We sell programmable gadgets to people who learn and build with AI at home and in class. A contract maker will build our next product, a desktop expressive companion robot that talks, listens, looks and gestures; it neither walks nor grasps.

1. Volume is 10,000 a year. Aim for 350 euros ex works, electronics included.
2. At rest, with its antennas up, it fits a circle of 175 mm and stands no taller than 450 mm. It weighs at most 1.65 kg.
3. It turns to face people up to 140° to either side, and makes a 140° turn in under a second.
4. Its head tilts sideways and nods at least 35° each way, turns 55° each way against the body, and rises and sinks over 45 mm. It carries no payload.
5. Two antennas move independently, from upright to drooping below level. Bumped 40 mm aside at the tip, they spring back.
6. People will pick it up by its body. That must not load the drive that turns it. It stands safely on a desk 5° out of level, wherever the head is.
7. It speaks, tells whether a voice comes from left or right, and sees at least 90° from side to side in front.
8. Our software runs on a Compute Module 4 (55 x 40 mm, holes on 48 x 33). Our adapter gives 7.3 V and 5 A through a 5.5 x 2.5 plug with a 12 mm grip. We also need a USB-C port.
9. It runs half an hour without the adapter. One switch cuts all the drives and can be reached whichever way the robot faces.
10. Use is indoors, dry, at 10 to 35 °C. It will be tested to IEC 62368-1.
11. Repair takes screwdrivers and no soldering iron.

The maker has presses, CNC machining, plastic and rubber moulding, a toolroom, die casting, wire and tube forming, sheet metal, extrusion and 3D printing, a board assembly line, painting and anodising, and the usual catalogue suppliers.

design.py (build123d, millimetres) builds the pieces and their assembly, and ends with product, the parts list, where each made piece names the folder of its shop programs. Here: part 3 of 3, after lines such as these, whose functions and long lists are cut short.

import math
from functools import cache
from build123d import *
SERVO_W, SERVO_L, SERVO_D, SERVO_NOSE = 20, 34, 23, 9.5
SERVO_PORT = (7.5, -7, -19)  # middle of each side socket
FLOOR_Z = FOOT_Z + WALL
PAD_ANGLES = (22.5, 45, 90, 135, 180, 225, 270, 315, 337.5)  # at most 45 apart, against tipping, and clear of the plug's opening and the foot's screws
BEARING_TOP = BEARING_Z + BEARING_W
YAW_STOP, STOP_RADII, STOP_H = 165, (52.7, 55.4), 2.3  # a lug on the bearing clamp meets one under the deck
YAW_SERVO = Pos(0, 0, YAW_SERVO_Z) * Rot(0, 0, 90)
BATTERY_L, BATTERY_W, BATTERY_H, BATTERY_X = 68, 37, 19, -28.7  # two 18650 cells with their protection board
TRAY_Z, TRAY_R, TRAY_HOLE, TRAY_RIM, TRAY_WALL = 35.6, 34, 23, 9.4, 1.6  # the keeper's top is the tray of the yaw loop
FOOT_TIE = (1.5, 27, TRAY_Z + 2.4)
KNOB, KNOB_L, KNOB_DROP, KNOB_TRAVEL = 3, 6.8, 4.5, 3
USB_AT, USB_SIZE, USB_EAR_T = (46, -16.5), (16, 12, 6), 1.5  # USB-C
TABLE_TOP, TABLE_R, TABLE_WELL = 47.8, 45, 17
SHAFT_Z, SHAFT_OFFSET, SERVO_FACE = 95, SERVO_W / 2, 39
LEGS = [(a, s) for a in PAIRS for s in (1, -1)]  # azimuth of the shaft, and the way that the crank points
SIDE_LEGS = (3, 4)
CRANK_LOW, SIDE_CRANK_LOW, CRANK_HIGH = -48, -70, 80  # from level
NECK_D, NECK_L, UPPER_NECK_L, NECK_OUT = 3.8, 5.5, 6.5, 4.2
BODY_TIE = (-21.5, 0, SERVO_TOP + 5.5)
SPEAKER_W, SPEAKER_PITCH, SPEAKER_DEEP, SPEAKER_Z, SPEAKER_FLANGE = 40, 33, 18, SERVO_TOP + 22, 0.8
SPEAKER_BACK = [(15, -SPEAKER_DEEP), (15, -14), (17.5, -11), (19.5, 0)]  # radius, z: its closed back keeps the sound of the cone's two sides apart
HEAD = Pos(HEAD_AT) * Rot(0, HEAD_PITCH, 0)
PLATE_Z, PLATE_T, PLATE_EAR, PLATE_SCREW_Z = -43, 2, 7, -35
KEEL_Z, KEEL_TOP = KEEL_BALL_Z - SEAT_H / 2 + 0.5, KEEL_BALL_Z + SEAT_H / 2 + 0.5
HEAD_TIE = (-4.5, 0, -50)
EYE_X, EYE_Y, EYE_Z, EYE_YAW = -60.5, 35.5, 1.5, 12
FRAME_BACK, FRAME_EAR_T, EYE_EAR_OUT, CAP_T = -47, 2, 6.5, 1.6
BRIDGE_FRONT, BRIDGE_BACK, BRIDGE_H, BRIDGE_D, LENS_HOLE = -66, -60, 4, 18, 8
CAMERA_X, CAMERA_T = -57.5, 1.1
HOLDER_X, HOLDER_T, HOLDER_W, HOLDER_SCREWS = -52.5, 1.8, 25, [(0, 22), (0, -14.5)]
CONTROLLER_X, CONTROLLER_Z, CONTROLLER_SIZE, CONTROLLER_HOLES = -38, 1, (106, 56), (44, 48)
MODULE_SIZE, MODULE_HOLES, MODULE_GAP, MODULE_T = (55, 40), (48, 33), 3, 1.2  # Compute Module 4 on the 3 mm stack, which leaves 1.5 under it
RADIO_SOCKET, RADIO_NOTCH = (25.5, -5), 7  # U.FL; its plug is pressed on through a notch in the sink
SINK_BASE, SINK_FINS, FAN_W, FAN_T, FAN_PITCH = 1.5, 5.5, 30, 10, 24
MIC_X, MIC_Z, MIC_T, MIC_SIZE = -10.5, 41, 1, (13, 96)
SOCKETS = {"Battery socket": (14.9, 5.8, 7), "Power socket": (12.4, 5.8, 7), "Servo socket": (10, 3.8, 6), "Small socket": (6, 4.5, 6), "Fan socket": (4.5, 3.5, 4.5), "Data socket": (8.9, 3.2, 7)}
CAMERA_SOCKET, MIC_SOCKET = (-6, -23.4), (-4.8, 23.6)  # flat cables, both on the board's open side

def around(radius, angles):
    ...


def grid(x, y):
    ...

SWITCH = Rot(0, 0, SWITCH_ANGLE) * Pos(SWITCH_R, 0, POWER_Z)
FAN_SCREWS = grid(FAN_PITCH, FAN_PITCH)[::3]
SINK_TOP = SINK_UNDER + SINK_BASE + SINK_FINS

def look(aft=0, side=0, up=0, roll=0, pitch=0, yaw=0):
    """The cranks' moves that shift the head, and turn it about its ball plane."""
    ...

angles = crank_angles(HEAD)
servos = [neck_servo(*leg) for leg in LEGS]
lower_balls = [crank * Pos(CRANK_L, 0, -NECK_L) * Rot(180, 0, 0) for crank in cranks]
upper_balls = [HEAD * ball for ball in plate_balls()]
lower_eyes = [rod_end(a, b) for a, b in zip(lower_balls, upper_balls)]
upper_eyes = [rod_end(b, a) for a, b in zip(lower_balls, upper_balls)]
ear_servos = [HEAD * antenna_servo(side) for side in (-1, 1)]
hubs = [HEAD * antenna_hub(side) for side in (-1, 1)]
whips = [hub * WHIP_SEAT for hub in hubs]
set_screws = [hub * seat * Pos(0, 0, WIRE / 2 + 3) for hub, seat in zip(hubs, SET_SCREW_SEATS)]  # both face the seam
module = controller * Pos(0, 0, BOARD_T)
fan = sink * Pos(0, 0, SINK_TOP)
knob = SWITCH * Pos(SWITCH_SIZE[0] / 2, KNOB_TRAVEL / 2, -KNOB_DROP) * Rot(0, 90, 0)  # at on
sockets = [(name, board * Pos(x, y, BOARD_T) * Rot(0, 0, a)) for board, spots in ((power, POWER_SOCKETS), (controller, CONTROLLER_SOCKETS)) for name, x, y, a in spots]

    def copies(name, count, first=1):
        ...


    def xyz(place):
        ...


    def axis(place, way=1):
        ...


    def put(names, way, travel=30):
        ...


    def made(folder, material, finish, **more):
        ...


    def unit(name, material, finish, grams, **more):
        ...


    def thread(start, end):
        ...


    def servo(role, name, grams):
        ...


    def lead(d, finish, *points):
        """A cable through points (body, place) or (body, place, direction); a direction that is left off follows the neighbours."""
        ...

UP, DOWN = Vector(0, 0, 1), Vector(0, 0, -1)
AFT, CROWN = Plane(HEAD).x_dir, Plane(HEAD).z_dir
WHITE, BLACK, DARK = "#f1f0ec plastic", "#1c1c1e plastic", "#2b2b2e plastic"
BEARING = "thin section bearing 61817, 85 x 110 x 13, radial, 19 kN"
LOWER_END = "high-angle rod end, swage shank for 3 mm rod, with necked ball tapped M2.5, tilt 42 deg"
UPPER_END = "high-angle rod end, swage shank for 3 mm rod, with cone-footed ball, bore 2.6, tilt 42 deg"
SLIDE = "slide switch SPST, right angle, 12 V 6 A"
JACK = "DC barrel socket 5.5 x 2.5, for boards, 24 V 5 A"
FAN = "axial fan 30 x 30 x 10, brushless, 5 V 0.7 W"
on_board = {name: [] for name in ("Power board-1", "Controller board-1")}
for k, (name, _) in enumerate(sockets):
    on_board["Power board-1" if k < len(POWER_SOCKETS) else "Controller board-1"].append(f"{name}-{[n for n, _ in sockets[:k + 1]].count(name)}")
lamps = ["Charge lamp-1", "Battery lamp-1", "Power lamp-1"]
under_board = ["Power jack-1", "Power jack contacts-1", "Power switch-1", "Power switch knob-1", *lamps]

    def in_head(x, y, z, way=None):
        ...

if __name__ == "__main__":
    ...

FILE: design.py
    def plugged(k, body, way, along=0):
        """The mouth of a board's socket; the lead goes out (1) or in (-1)."""
        return body, sockets[k][1] * Pos(along, 0, min(5, SOCKETS[sockets[k][0]][2] - 1)), axis(sockets[k][1], way)

    def port(place, body, side, way):
        """A servo's bus socket, whose lead goes out (1) or in (-1) at the back."""
        return body, place * Pos(side * SERVO_PORT[0], SERVO_PORT[1], SERVO_PORT[2] - 1), axis(place, -way)

    def polar(body, r, azimuth, z, way):
        """A point of a lead that runs round the axis, counter-clockwise (1) or clockwise (-1)."""
        return body, around(r, [azimuth])[0] * Pos(0, 0, z), Vector(0, way, 0).rotate(Axis.Z, azimuth)

    def yaw_loop(layer):
        """The flat leads stand on edge in the tray, one inside the other: from the tie along its rim, round a U-turn, and back along the turntable's well.
        As the body turns from stop to stop the U-turn rolls 52 degrees each way, and the leads keep their length."""
        outer, inner, level, turn = TRAY_R - 2.9 - layer * FLAT, TABLE_WELL / 2 + 3.3 + layer * FLAT, TRAY_Z + TRAY_RIM / 2, 305
        bend = Rot(0, 0, turn) * Pos((outer + inner) / 2, (outer - inner) / 2, level)
        return [("foot", Vector(FOOT_TIE) + (0, (1 - layer) * FLAT, 1), (-1, 0, 0)), *[polar("foot", outer, a, level, 1) for a in (125, 170, 215, 260, turn)],
                ("foot", bend, Vector(-1, 0, 0).rotate(Axis.Z, turn)), *[polar("body", inner, a, level, -1) for a in (turn, 260, 210)],
                ("body", (-13 - layer * FLAT, 0, TABLE_TOP), UP), ("body", (-13 - layer * FLAT, 0, SHAFT_Z - 15), UP)]

    def neck_loop(aft, y):
        """From beside the speaker in a bow between the front rods, then up through the head plate to its tie: 150 long between the ties, where the head's farthest place takes 143. aft, y: the lead's place in the bundle."""
        bow = [(-28, SPEAKER_Z, -45), (-47, 136, -75), (-57, 147, 0), (-46, 158, 90), (-15, 156, 90)]  # x, z, heading from upright
        return [*[("body", Pos(x, y, z) * Rot(0, a, 0) * Pos(aft, 0), UP.rotate(Axis.Y, a)) for x, z, a in bow],
                in_head(HEAD_TIE[0] - 2 + aft, y, KEEL_Z + 4, CROWN), in_head(HEAD_TIE[0] - 1 + aft, y, PLATE_Z + 2, CROWN)]

    def tied(aft, y):
        return [("body", Vector(BODY_TIE) + (aft + 1.8, y, -6), UP), ("body", Vector(BODY_TIE) + (aft + 1.8, y, 3), UP), *neck_loop(aft, y)]

    def pair(first, second, side, core, place, k, *in_the_head):
        """A lead from the controller to one neck servo, and a link from this to its neighbour."""
        bulge = servos[first] * Pos(-side * SERVO_PORT[0] - side * SERVO_W / 2, SERVO_PORT[1] - 4, -SERVO_D - 6)
        return [lead(1.6, "black rubber", port(servos[first], "body", side, 1), *[("body", spot) for spot in core], *tied(*place), *in_the_head, plugged(k, "head", -1)),
                lead(1.6, "black rubber", port(servos[first], "body", -side, 1), ("body", bulge), port(servos[second], "body", -side, -1))]

    def service_loop(side):
        """130 long, so that an antenna's lead is plugged in with the rear shell 80 away."""
        return [in_head(x, side * y, z) for x, y, z in ((-7, 29, -6), (6, 27, -14), (24, 30, -14), (31, 39, -11), (21, 48, -8), (-4, 54, -4), (-18, 54, 10))]

    FLAT = 1.7  # from one flat lead to the next
    CORES = [("red rubber", -0.6), ("black rubber", 0.6)]
    BATTERY_CORES = [(1.6, "black rubber", -5), (1.6, "black rubber", -2.5), (1, "white rubber", 0), (1.6, "red rubber", 2.5), (1.6, "red rubber", 5)]  # two for each pole, and the thermistor's
    # Sources: adapter 7.3 V 5 A -> fuse 5 A, surge clamp, and guards against a reversed plug and against over 9 V; battery 6.4 V 6 A -> fuse 5 A. An ideal-diode pair takes the higher
    # -> switch, which cuts every drive (there is no stop button and no brake) -> four-core power lead, AWG 22 -> controller. The charger gives way when the adapter carries over 3 A.
    # Controller: three converters of 5 V 5 A, for aft pair and yaw (4.8 A at stall), right pair and antenna, left pair and antenna (4.5 A each); 5 V 3 A for module, amplifier, fan and USB port;
    # 3.3 V 0.6 A for camera, microphones and their processor, motion sensor and bus buffer. A shunt holds the whole to 4.8 A by lowering the servos' voltage, with no software and no loss to the module.
    # That leaves the servos about 20 W: all nine at their rated torque take 14, any one at its peak 9 at most, it can't stall all nine at once.
    # Each servo has its own driver and encoder on the three-wire bus, in flat AWG 22: a lead and a 3 A socket for each neck pair (3 A at stall), for the yaw servo (1.8 A) and for each antenna (1.5 A).
    # Speaker and fan hang on two wires, with plugs of two series that can't be swapped, the radio antenna on a coaxial lead. The leads are threaded, plug first, through turntable, deck, carrier, clamp and head plate as each goes on.
    cables = [
        *[lead(d, finish, ("foot", (BATTERY_X + BATTERY_W / 2, y - 26, FLOOR_Z + BATTERY_H / 2), (1, 0, 0)), ("foot", (2, y - 24, 21)), ("foot", (12.5, y - 22.5, 30), (1, 0, 0)), plugged(0, "foot", -1, y))
          for d, finish, y in BATTERY_CORES],
        lead(1.6, "red rubber", plugged(1, "foot", 1), ("foot", (14, 25.5, 33)), *yaw_loop(0), *tied(-0.9, -FLAT), in_head(-9, -13, -30), in_head(-19, -36, -24), plugged(2, "head", -1)),
        lead(1.6, "black rubber", ("foot", (USB_AT[0] - USB_SIZE[0] / 2, USB_AT[1], FLOOR_Z + USB_SIZE[2] / 2), (-1, 0, 0)), ("foot", (30, -8, 7.4), (0, 1, 0)), ("foot", (30, 9, 7.4), (0, 1, 0)),
             ("foot", (20, 18, 7.4), (-1, 0.1, 0)), ("foot", (11, 20, 16), UP), ("foot", (10.5, 24, 30)), *yaw_loop(1), *tied(-0.9, 0), in_head(-12, 5, -29), plugged(11, "head", -1)),
        lead(1.6, "black rubber", ("foot", YAW_SERVO * Pos(SERVO_PORT), (0, 1, 0)), ("foot", (7, 16, 18), UP), ("foot", (8.5, 21.5, 30)), *yaw_loop(2), *tied(-0.9, FLAT),
             in_head(-6, 14, -29), in_head(-15, 42, -12), plugged(4, "head", -1)),
        *pair(0, 1, 1, [(4, 12, SHAFT_Z - 3), (-12, 2, SHAFT_Z + 1)], (0.9, 0), 3, in_head(-8, 14, -32), in_head(-17, 42, -22)),
        *pair(2, 3, 1, [(-19.5, 0.5, SHAFT_Z - 1)], (0.9, FLAT), 5, in_head(-4, 14, -26), in_head(-19, 45, 0)),
        *pair(5, 4, -1, [(-19.5, -0.5, SHAFT_Z + 1)], (0.9, -FLAT), 7, in_head(-4, -14, -26), in_head(-19, -45, 0)),
        *[lead(1, finish, ("body", (-SPEAKER_BACK[2][0], 2 * y, SPEAKER_Z - 8), (-1, 0, 0.2)), *neck_loop(2.3, y), in_head(-6, y + 9, -25), in_head(-10, y + 19, -8), in_head(-13, y + 18, 17), plugged(9, "head", -1, y)) for finish, y in CORES],
        *[lead(1.6, "black rubber", port(place, "head", -side, 1), *service_loop(side), plugged(k, "head", -1)) for place, side, k in zip(ear_servos, (-1, 1), (8, 6))],
        *[lead(1, finish, ("head", fan * Pos(y - 10, FAN_W / 2, 4), CROWN), in_head(-22, y - 12, 24), plugged(10, "head", -1, y)) for finish, y in CORES],
        lead(0.3, "white plastic", in_head(CAMERA_X + CAMERA_T + 2, 0, EYE_Z - 7, AFT), in_head(HOLDER_X + 3, 0, EYE_Z - 7.5, AFT),  # round the controller's lower edge, and plugged in on its open side
             *[in_head(x, CAMERA_SOCKET[0], z, way) for x, z, way in ((-44, -30, -CROWN), (-38, -38, AFT), (-22, -38, AFT), (-19, -35, CROWN), (-22, -32, -AFT), (-32, -32, -AFT))],
             ("head", module * Pos(CAMERA_SOCKET[0], CAMERA_SOCKET[1] - 1.5, 1), CROWN)),
        *[lead(0.3, "white plastic", in_head(MIC_X - 3, y, MIC_Z - MIC_T - 1, -AFT), in_head(-28, y - 6, 40), in_head(-44, y - 8, 39, -AFT), in_head(-44, y - 8, 33, AFT),
               ("head", module * Pos(MIC_SOCKET[0] + y, MIC_SOCKET[1] + 1.5, 1), -CROWN)) for y in (-1.25, -0.75, -0.25, 0.25, 0.75, 1.25)],
        lead(1.1, "grey plastic", in_head(FRAME_BACK + CAP_T + 1, EYE_Y + 4, EYE_Z, (0, 1, 0)), in_head(CONTROLLER_X + 0.8, 56, CONTROLLER_Z, AFT), in_head(-31.5, 48, CONTROLLER_Z, (0, -1, 0)),
             ("head", module * Pos(RADIO_SOCKET[0] + 1, RADIO_SOCKET[1], MODULE_GAP + MODULE_T + 0.9), (0, -1, 0))),
    ]

    product = {
        "name": "Reachy Mini Wireless desktop robot",
        "yearly": 10000,
        "pieces": {
            "Foot": made("foot", "ABS", DARK),
            "Battery keeper": made("battery_keeper", "PC-ABS", DARK),
            "Bearing housing": made("bearing_housing", "PC-ABS", DARK),
            "Bearing clamp": made("bearing_clamp", "PC-ABS", DARK),
            "Bearing retainer": made("bearing_retainer", "PC-ABS", DARK),
            "Switch paddle": made("switch_paddle", "ABS", DARK),
            "Turntable": made("turntable", "PC-ABS", DARK),
            "Lower shell": made("lower_shell", "ABS", WHITE),
            "Upper shell": made("upper_shell", "ABS", WHITE),
            "Screw block": made("screw_block", "ABS", WHITE),
            "Servo carrier": made("servo_carrier", "PC-ABS", DARK),
            "Servo clamp": made("servo_clamp", "PC-ABS", DARK),
            "Crank": made("crank", "aluminium 5052-H32", "anodised aluminium"),
            "Rod": made("rod", "stainless steel 304", "stainless steel"),
            "Head plate": made("head_plate", "aluminium A380", "aluminium"),
            "Front shell": made("front_shell", "ABS", WHITE),
            "Rear shell": made("rear_shell", "ABS", WHITE),
            "Microphone cover": made("microphone_cover", "ABS", WHITE),
            "Eye frame": made("eye_frame", "ABS", BLACK),
            "Big eye dome": made("big_eye_dome", "PC", "#0b0b0e plastic"),
            "Small eye dome": made("small_eye_dome", "PC", "#0b0b0e plastic"),
            "Big eye cap": made("big_eye_cap", "ABS", BLACK),
            "Small eye cap": made("small_eye_cap", "ABS", BLACK),
            "Camera holder": made("camera_holder", "ABS", BLACK),
            "Antenna bracket": made("antenna_bracket", "aluminium 5052-H32", "aluminium"),
            "Antenna hub": made("antenna_hub", "aluminium A380", "black paint"),
            "Whip": made("whip", "spring steel", "black paint"),
            "Whip tip": made("whip_tip", "ABS", BLACK),
            "Power board": made("power_board", "FR4", "green plastic"),
            "Controller board": made("controller_board", "FR4", "green plastic"),
            "Microphone board": made("microphone_board", "FR4", "green plastic"),
            **servo("Yaw", "bus servo DYNAMIXEL XC330-M288, 5 V 1.8 A, 288:1, 0.9 N m, 12-bit encoder", 23),
            **servo("Neck", "bus servo DYNAMIXEL XL330-M288, 5 V 1.5 A, 288:1, 0.52 N m, 12-bit encoder", 18),
            **servo("Antenna", "bus servo DYNAMIXEL XL330-M077, 5 V 1.5 A, 77:1, 0.21 N m, 12-bit encoder", 18),
            "Bearing outer ring": unit(BEARING, "bearing steel", "ground steel", 145),
            "Bearing inner ring": unit(BEARING, "bearing steel", "ground steel", 125),
            "Lower rod end": unit(LOWER_END, "stainless steel", "chrome", 3),
            "Lower ball": unit(LOWER_END, "bearing steel", "chrome", 1.9, threads=[thread((0, 0, -NECK_L), (0, 0, 3.4))]),
            "Upper rod end": unit(UPPER_END, "stainless steel", "chrome", 3),
            "Upper ball": unit(UPPER_END, "bearing steel", "chrome", 1.9),
            "Battery": unit("LiFePO4 battery pack 2S 18650, 6.4 V 2 Ah 6 A, with protection board and thermistor", "cells in a sleeve", "blue plastic", 90),
            "Battery cushion": unit("self-adhesive foam pad 10 x 26 x 6, soft", "EPDM foam", "black rubber", 0.2),
            "Microphone gasket": unit("self-adhesive foam washer 1.6 x 5 x 1.5, closed cell", "EPDM foam", "black rubber", 0.01),
            "Foot pad": unit("self-adhesive rubber foot 12 x 3", "rubber", "black rubber", 0.4),

            "Cable tie": unit("releasable cable tie 2.5 x 100, nylon", "PA66", "black plastic", 0.2, flexible=True),
            "Power jack": unit(JACK, "pbt", "black plastic", 1.23),
            "Power jack contacts": unit(JACK, "brass, nickel-plated", "nickel", 0.55),
            "Power switch": unit(SLIDE, "PBT", "black plastic", 1.3),
            "Power switch knob": unit(SLIDE, "PBT", "black plastic", 0.2),
            **{f"{name} lamp": unit(f"LED 3 mm, {colour}, 2 V 5 mA, in a right-angle holder", "PA66", "black plastic", 0.3) for name, colour in (("Charge", "yellow"), ("Battery", "red"), ("Power", "green"))},
            "USB-C socket": unit("flat USB-C extension lead 600 mm, socket end with ears", "PVC", "black plastic", 3),
            "Battery socket": unit("keyed board socket JST XH, 5 pins, 3 A a pin", "PA6", "white plastic", 0.5),
            "Power socket": unit("keyed board socket JST XH, 4 pins, 3 A a pin", "PA6", "white plastic", 0.4),
            "Servo socket": unit("keyed board socket JST EH, 3 pins, 3 A", "PA6", "white plastic", 0.2),
            "Small socket": unit("keyed board socket JST PH, 2 pins, 2 A", "PA6", "white plastic", 0.15),
            "Fan socket": unit("keyed board socket JST ZH, 2 pins, 1 A", "PA6", "white plastic", 0.1),
            "Data socket": unit("USB-C board socket, upright", "stainless steel", "stainless steel", 0.6),
            "Speaker": unit("neodymium loudspeaker 40 x 40 x 18 with sealed back, 8 cm3 of air, 4 ohm, 5 W", "zinc steel", "black paint", 44),
            "Camera": unit("camera module 3 wide, 12 MP, autofocus, 120 deg, 3.3 V", "FR4", "black plastic", 4),
            "Compute module": unit("Raspberry Pi Compute Module 4, 4 GB, 16 GB, wireless, 5 V 5 W", "FR4", "green plastic", 12),
            "Heat sink": unit("heat sink 55 x 40 for Compute Module 4, with antenna notch, tapped M2.5", "aluminium", "black anodised aluminium", 15,
                              threads=[*[thread((x, y, 0), (x, y, 6)) for x, y in grid(*MODULE_HOLES)], *[thread((x, y, SINK_TOP), (x, y, SINK_TOP - 6)) for x, y in FAN_SCREWS]]),
            "Thermal pad": unit("self-adhesive thermal pad 15 x 15 x 1, soft, 3 W/mK", "silicone rubber", "grey rubber", 0.6),
            "Spacer": unit("spacer sleeve 2.7 x 5 x 3", "PA6", "white plastic", 0.05),
            "Fan frame": unit(FAN, "PBT", "black plastic", 5.2),
            "Fan rotor": unit(FAN, "PBT", "dark grey plastic", 3.6),
            "Radio antenna": unit("self-adhesive foil antenna 2.4 and 5 GHz, 30 x 10", "polyimide", "black plastic", 0.5),
            **{name: {"bought": "TAPPING 2x5"} for name in ("Turntable screw", "Crank screw", "Hub screw")},
            "Neck servo screw": unit("countersunk thread-forming screw for plastics 2 x 8", "steel", "zinc steel", 0.2, threads=[{"male": True, "d": 2, "pitch": -0.9, "from": [0, 0, -0.9], "to": [0, 0, -8]}]),
            "Upper ball screw": unit("cross-recessed low-head screw M2.5 x 16, head 4.5 x 1, stainless steel", "stainless steel", "stainless steel", 0.7,
                                     threads=[{"male": True, "d": 2.5, "pitch": 0.45, "from": [0, 0, 0], "to": [0, 0, -16]}]),
            "Whip screw": unit("slotted set screw with flat point, M2 x 3", "steel", "zinc steel", 0.06, threads=[{"male": True, "d": 2, "pitch": 0.4, "from": [0, 0, 0], "to": [0, 0, -3]}]),
            **{name: unit(f"cross-recessed pan head screw M2.5 x {length}, {steel}", steel, steel, round(0.25 + 0.039 * length, 2),
                          threads=[{"male": True, "d": 2.5, "pitch": 0.45, "from": [0, 0, 0], "to": [0, 0, -length]}])
               for name, length, steel in (("Lower ball screw", 8, "stainless steel"),
                                           ("Rear shell screw", 8, "zinc steel"), ("Module screw", 10, "zinc steel"), ("Fan screw", 14, "zinc steel"))},
            **{name: {"bought": "TAPPING 2x6"} for name in ("Power board screw", "USB screw", "Camera screw", "Holder screw", "Microphone screw", "Antenna servo screw")},
            **{name: {"bought": "TAPPING 2x8"} for name in ("Eye screw", "Yaw servo screw")},
            **{name: {"bought": "TAPPING 2.5x8"} for name in ("Keeper screw", "Bracket screw", "Bearing clamp screw", "Retainer screw", "Servo clamp screw", "Speaker screw", "Front shell screw", "Controller screw")},
            **{name: {"bought": "TAPPING 2.5x10"} for name in ("Foot screw", "Carrier screw", "Shell screw", "Crown screw")},
        },
        "bodies": {
            "foot": ["Foot-1"],
            "body": ["Yaw servo disc-1", "Bearing inner ring-1", "Turntable-1", "Bearing retainer-1", "Lower shell-1", "Upper shell-1", "Servo carrier-1", "Servo clamp-1", "Speaker-1", "Cable tie-2",
                     *[copy for name, count in (("Turntable screw", 4), ("Retainer screw", 6), ("Carrier screw", 6), ("Neck servo case", 6), ("Neck servo screw", 12), ("Servo clamp screw", 3),
                                                ("Speaker screw", 4), ("Screw block", 4), ("Shell screw", 4)) for copy in copies(name, count)]],
            "switch": ["Power switch knob-1", "Switch paddle-1"],
            **{f"crank {k}": [f"Neck servo disc-{k}", f"Crank-{k}", f"Lower ball-{k}", f"Lower ball screw-{k}", *copies("Crank screw", 4, 4 * k - 3)] for k in range(1, 7)},
            **{f"rod {k}": [f"Lower rod end-{k}", f"Rod-{k}", f"Upper rod end-{k}"] for k in range(1, 7)},
            "head": ["Head plate-1", "Cable tie-3", "Front shell-1", "Rear shell-1", "Eye frame-1", "Big eye dome-1", "Small eye dome-1", "Big eye cap-1", "Small eye cap-1", "Radio antenna-1", "Camera-1",
                     "Camera holder-1", "Controller board-1", "Compute module-1", "Heat sink-1", "Thermal pad-1", "Fan frame-1", "Fan rotor-1", "Microphone cover-1", "Microphone board-1", *on_board["Controller board-1"],
                     *[copy for name, count in (("Upper ball", 6), ("Upper ball screw", 6), ("Front shell screw", 2), ("Eye screw", 4), ("Camera screw", 4), ("Holder screw", 2), ("Controller screw", 4),
                                                ("Spacer", 4), ("Module screw", 4), ("Fan screw", 2), ("Microphone gasket", 4), ("Microphone screw", 2), ("Crown screw", 1), ("Rear shell screw", 2), ("Antenna servo case", 2),
                                                ("Antenna bracket", 2), ("Antenna servo screw", 4), ("Bracket screw", 4)) for copy in copies(name, count)]],
            **{f"{side} antenna": [f"Antenna servo disc-{k}", f"Antenna hub-{k}", f"Whip-{k}", f"Whip screw-{k}", f"Whip tip-{k}", *copies("Hub screw", 4, 4 * k - 3)] for k, side in ((1, "left"), (2, "right"))},
        },
        "joins": [
            *[[copy, "Foot-1", "glue"] for copy in copies("Foot pad", len(PAD_ANGLES))],
            ["Battery cushion-1", "Battery-1", "glue"],
            *[[copy, "Microphone board-1", "glue"] for copy in copies("Microphone gasket", 4)],
            *[[copy, board, "solder"] for board, parts in on_board.items() for copy in parts],
            *[[copy, "Power board-1", "solder"] for copy in ("Power jack-1", "Power switch-1", *lamps)],
            ["Switch paddle-1", "Power switch knob-1", "press"],
            *[[f"Cable tie-{k}", piece, "tie"] for k, piece in ((1, "Battery keeper-1"), (2, "Servo clamp-1"), (3, "Head plate-1"))],
            *[[f"{end} rod end-{k}", f"Rod-{k}", "crimp"] for k in range(1, 7) for end in ("Lower", "Upper")],  # swaged in a jig, whose two pins set the length and turn the eyes
            *[[copy, "Upper shell-1", "glue"] for copy in copies("Screw block", 4)],
            ["Radio antenna-1", "Small eye cap-1", "glue"],
            ["Thermal pad-1", "Heat sink-1", "glue"],
            *[[f"Whip-{k}", f"Whip tip-{k}", "glue"] for k in (1, 2)],
        ],
        # Together the cranks give 55 of lift, and each way 65 degrees of yaw and 40 of pitch and of roll, within the balls' tilt; the head shifts with a large tilt, to clear the collar.
        # Holding it takes 0.04 N m at rest and under the rated 0.1 in all these but the last 3 degrees nose down, which take 0.11. Mixed poses are for passing through: the worst that shell and balls allow takes 0.32.
        # Each crank has its servo's whole range, but the six can't be set freely: the controller keeps the head off the collar, the side rods off the carrier, and the neck out of the dead points where two rods fight and their servos would stall
        "joints": [
            {"name": "body yaw", "type": "hinge", "on": "foot", "moves": "body", "at": [0, 0, BEARING_TOP], "axis": [0, 0, 1], "range": [-YAW_STOP, YAW_STOP]},  # the controller uses 160 of it
            {"name": "switch", "type": "slide", "on": "foot", "moves": "switch", "at": xyz(knob), "axis": xyz(-Plane(SWITCH).y_dir), "range": [0, KNOB_TRAVEL], "holds_by": ["Power switch-1", "Power switch knob-1"]},
            *[{"name": f"crank {k + 1}", "type": "hinge", "on": "body", "moves": f"crank {k + 1}", "at": xyz(servos[k]), "axis": axis(servos[k], side),
               "range": [round((SIDE_CRANK_LOW if k in SIDE_LEGS else CRANK_LOW) - angles[k], 1), round(CRANK_HIGH - angles[k], 1)]} for k, (_, side) in enumerate(LEGS)],
            {"name": "lower ball 1", "type": "ball", "on": "crank 1", "moves": "rod 1", "at": xyz(lower_balls[0]), "axis": axis(lower_balls[0])},
            {"name": "upper ball 1", "type": "ball", "on": "rod 1", "moves": "head", "at": xyz(upper_balls[0]), "axis": axis(upper_balls[0])},
            *[{"name": f"upper ball {k + 1}", "type": "ball", "on": "head", "moves": f"rod {k + 1}", "at": xyz(upper_balls[k]), "axis": axis(upper_balls[k])} for k in range(1, 6)],
            *[{"name": f"{side} antenna", "type": "hinge", "on": "head", "moves": f"{side} antenna", "at": xyz(place), "axis": axis(place), "range": [-180, 180]} for side, place in zip(("left", "right"), ear_servos)],
        ],
        "stops": [*[{"joint": "body yaw", "at": s * YAW_STOP, "between": ["Lower shell-1", "Bearing clamp-1"]} for s in (-1, 1)],
                  *[{"joint": "switch", "at": end, "between": ["Power switch knob-1", "Power switch-1"]} for end in (0, KNOB_TRAVEL)]],
        "loops": [{"between": [f"rod {k + 1}", f"crank {k + 1}"], "type": "ball", "at": xyz(lower_balls[k]), "axis": axis(lower_balls[k])} for k in range(1, 6)],
        "drives": [  # peak: the stall torque at 5 V; rated: a fifth of it
            {"joint": "body yaw", "by": ["Yaw servo case-1", "Yaw servo disc-1"], "rated": 0.18, "peak": 0.9, "speed": 480, "brake": False},
            *[{"joint": f"crank {k}", "by": [f"Neck servo case-{k}", f"Neck servo disc-{k}"], "rated": 0.1, "peak": 0.52, "speed": 618, "brake": False} for k in range(1, 7)],
            *[{"joint": f"{side} antenna", "by": [f"Antenna servo case-{k}", f"Antenna servo disc-{k}"], "rated": 0.04, "peak": 0.21, "speed": 2280, "brake": False} for k, side in ((1, "left"), (2, "right"))],
        ],
        "tools": [{"on": "Camera-1", "at": xyz(HEAD * Pos(BRIDGE_FRONT, 0, EYE_Z)), "payload_kg": 0}],
        "cables": cables,
        "order": [
            {"put": ["Foot-1"]},
            put(copies("Foot pad", len(PAD_ANGLES)), DOWN, 10),
            put(["Yaw servo case-1", "Yaw servo disc-1"], UP, 40),
            put(copies("Yaw servo screw", 4), DOWN, 12),
            put(["Battery-1", "USB-C socket-1"], UP, 40),
            put("Battery cushion-1", UP, 15),
            put(copies("USB screw", 2), UP, 25),
            {"group": "power board", "steps": [{"put": ["Power board-1"]}, put(on_board["Power board-1"], UP, 12), put(under_board, DOWN, 12), put("Switch paddle-1", axis(knob), 10)]},
            put("@power board", UP, 40),
            put(copies("Power board screw", 3), UP, 35),
            put("Battery keeper-1", UP, 15),
            put(copies("Keeper screw", 2), UP, 25),
            {"put": ["Cable tie-1"], "in_place": "tied"},
            put("Bearing housing-1", UP, 40),
            put(copies("Foot screw", 4), DOWN, 20),
            {"group": "turntable", "steps": [{"put": ["Turntable-1"]}, put(["Bearing outer ring-1", "Bearing inner ring-1"], DOWN, 20), put("Bearing retainer-1", DOWN, 10), put(copies("Retainer screw", 6), DOWN, 12)]},
            put("@turntable", UP, 30),
            put("Bearing clamp-1", UP, 10),
            put(copies("Bearing clamp screw", 4), UP, 12),
            put(copies("Turntable screw", 4), UP, 20),
            put("Lower shell-1", UP, 45),
            put("Servo carrier-1", UP, 30),
            put(copies("Carrier screw", 6), UP, 60),
            *[put([f"Neck servo case-{k}", f"Neck servo disc-{k}"], UP, 40) for k in range(1, 7)],
            *[put(copies("Neck servo screw", 2, 2 * k + 1), axis(place), 45) for k, place in enumerate(servos)],
            put("Servo clamp-1", UP, 10),
            put(copies("Servo clamp screw", 3), UP, 40),
            {"put": ["Cable tie-2"], "in_place": "tied"},
            put("Speaker-1", UP, 25),
            put(copies("Speaker screw", 4), UP, 12),
            *[step for k in range(1, 7) for step in (put(f"Crank-{k}", axis(servos[k - 1]), 45), put(copies("Crank screw", 4, 4 * k - 3), axis(servos[k - 1]), 45))],
            *[{"group": f"rod {k}", "steps": [{"put": [f"Rod-{k}"]}, put([f"Lower rod end-{k}", f"Lower ball-{k}"], axis(lower_eyes[k - 1]), 12), put([f"Upper rod end-{k}", f"Upper ball-{k}"], axis(upper_eyes[k - 1]), 12)]}
              for k in range(1, 7)],
            # The plate lies on its flange while the rods go on; a three-armed jig then holds their lower ends until each is screwed to its crank.
            {"group": "platform", "steps": [{"put": ["Head plate-1"]}, *[step for k, ball in enumerate(upper_balls, 1) for step in (put(f"@rod {k}", axis(ball), 15), put(f"Upper ball screw-{k}", axis(ball), 20))]]},
            put("@platform", UP, 100),
            *[put(copies("Lower ball screw", 2, k + 1), axis(servos[k]), 45) for k in (0, 2, 4)],
            {"put": ["Cable tie-3"], "in_place": "tied"},
            {"group": "barrel", "steps": [{"put": ["Upper shell-1"]}, put(copies("Screw block", 4), DOWN, 15)]},
            put("@barrel", UP, 160),
            put(copies("Shell screw", 4), DOWN, 75),
            {"group": "camera", "steps": [{"put": ["Camera holder-1"]}, put("Camera-1", -AFT, 12), put(copies("Camera screw", 4), -AFT, 18)]},
            {"group": "cooler", "steps": [{"put": ["Heat sink-1"]}, put("Thermal pad-1", -AFT, 10)]},
            {"group": "controller", "steps": [{"put": ["Controller board-1"]}, put([*on_board["Controller board-1"], *copies("Spacer", 4)], AFT, 12), put("Compute module-1", AFT, 12), put("@cooler", AFT, 12),
                                              put(copies("Module screw", 4), -AFT, 12), put(["Fan frame-1", "Fan rotor-1"], AFT, 12), put(copies("Fan screw", 2), AFT, 18)]},
            {"group": "microphones", "steps": [{"put": ["Microphone board-1"]}, put(copies("Microphone gasket", 4), CROWN, 10), put("Microphone cover-1", CROWN, 10), put(copies("Microphone screw", 2), -CROWN, 10)]},
            {"group": "face", "steps": [{"put": ["Front shell-1"]}, put("Eye frame-1", AFT, 75), put(["Big eye dome-1", "Small eye dome-1"], AFT, 75), put(["Big eye cap-1", "Small eye cap-1"], AFT, 75),
                                        put([*copies("Eye screw", 4), "Radio antenna-1"], AFT, 60), put("@camera", AFT, 70), put(copies("Holder screw", 2), AFT, 60),
                                        put("@controller", AFT, 50), put(copies("Controller screw", 4), AFT, 50), put("@microphones", AFT, 25)]},
            put("@face", -AFT, 45),
            put(copies("Front shell screw", 2), AFT, 65),
            *[{"group": f"antenna drive {k}", "steps": [{"put": [f"Antenna servo case-{k}", f"Antenna servo disc-{k}"]}, put(f"Antenna bracket-{k}", axis(hubs[k - 1]), 20),
                                                        put(copies("Antenna servo screw", 2, 2 * k - 1), axis(hubs[k - 1]), 12), put(f"Antenna hub-{k}", axis(hubs[k - 1]), 12),
                                                        put(copies("Hub screw", 4, 4 * k - 3), axis(hubs[k - 1]), 25)]} for k in (1, 2)],
            {"group": "back", "steps": [{"put": ["Rear shell-1"]},
                                        *[step for k in (1, 2) for step in ({"put": [f"@antenna drive {k}"], "path": [axis(hubs[k - 1], -12), xyz(AFT * -70)]}, put(copies("Bracket screw", 2, 2 * k - 1), -AFT, 60),
                                                                            put(f"Whip-{k}", axis(hubs[k - 1]), 22), put(f"Whip screw-{k}", axis(set_screws[k - 1]), 25))]]},
            put("@back", AFT, 60),
            put(["Crown screw-1", *copies("Rear shell screw", 2)], AFT, 100),
            put(copies("Whip tip", 2), axis(whips[0]), 15),
        ],
        "show": [
            {"move": {**look(up=20), "left antenna": 70, "right antenna": -70}, "seconds": 0.7},
            {"move": {**look(up=4, yaw=55), "body yaw": 85, "left antenna": -40, "right antenna": 40}, "seconds": 1.1},
            {"move": {**look(up=6, aft=7, side=-18, roll=30), "left antenna": 120, "right antenna": 30}, "seconds": 0.7},
            {"move": {**look(up=6, aft=7, side=18, roll=-30), "body yaw": -85, "left antenna": -30, "right antenna": -120}, "seconds": 1.4},
            {"move": {**look(up=17, aft=-2, pitch=-30), "body yaw": 0, "left antenna": 0, "right antenna": 0}, "seconds": 0.8},
            {"move": {**look(up=-12, aft=22, pitch=35), "left antenna": 30, "right antenna": -30}, "seconds": 0.7},
            {"move": {**look(up=-25, aft=8), "left antenna": 150, "right antenna": -150}, "seconds": 0.7},
            {"move": {**look(), "left antenna": 0, "right antenna": 0}, "seconds": 0.6},
        ],
        "spec": {"grams": 1480, "volts": 7.3, "size": [155, 155, None]},
    }
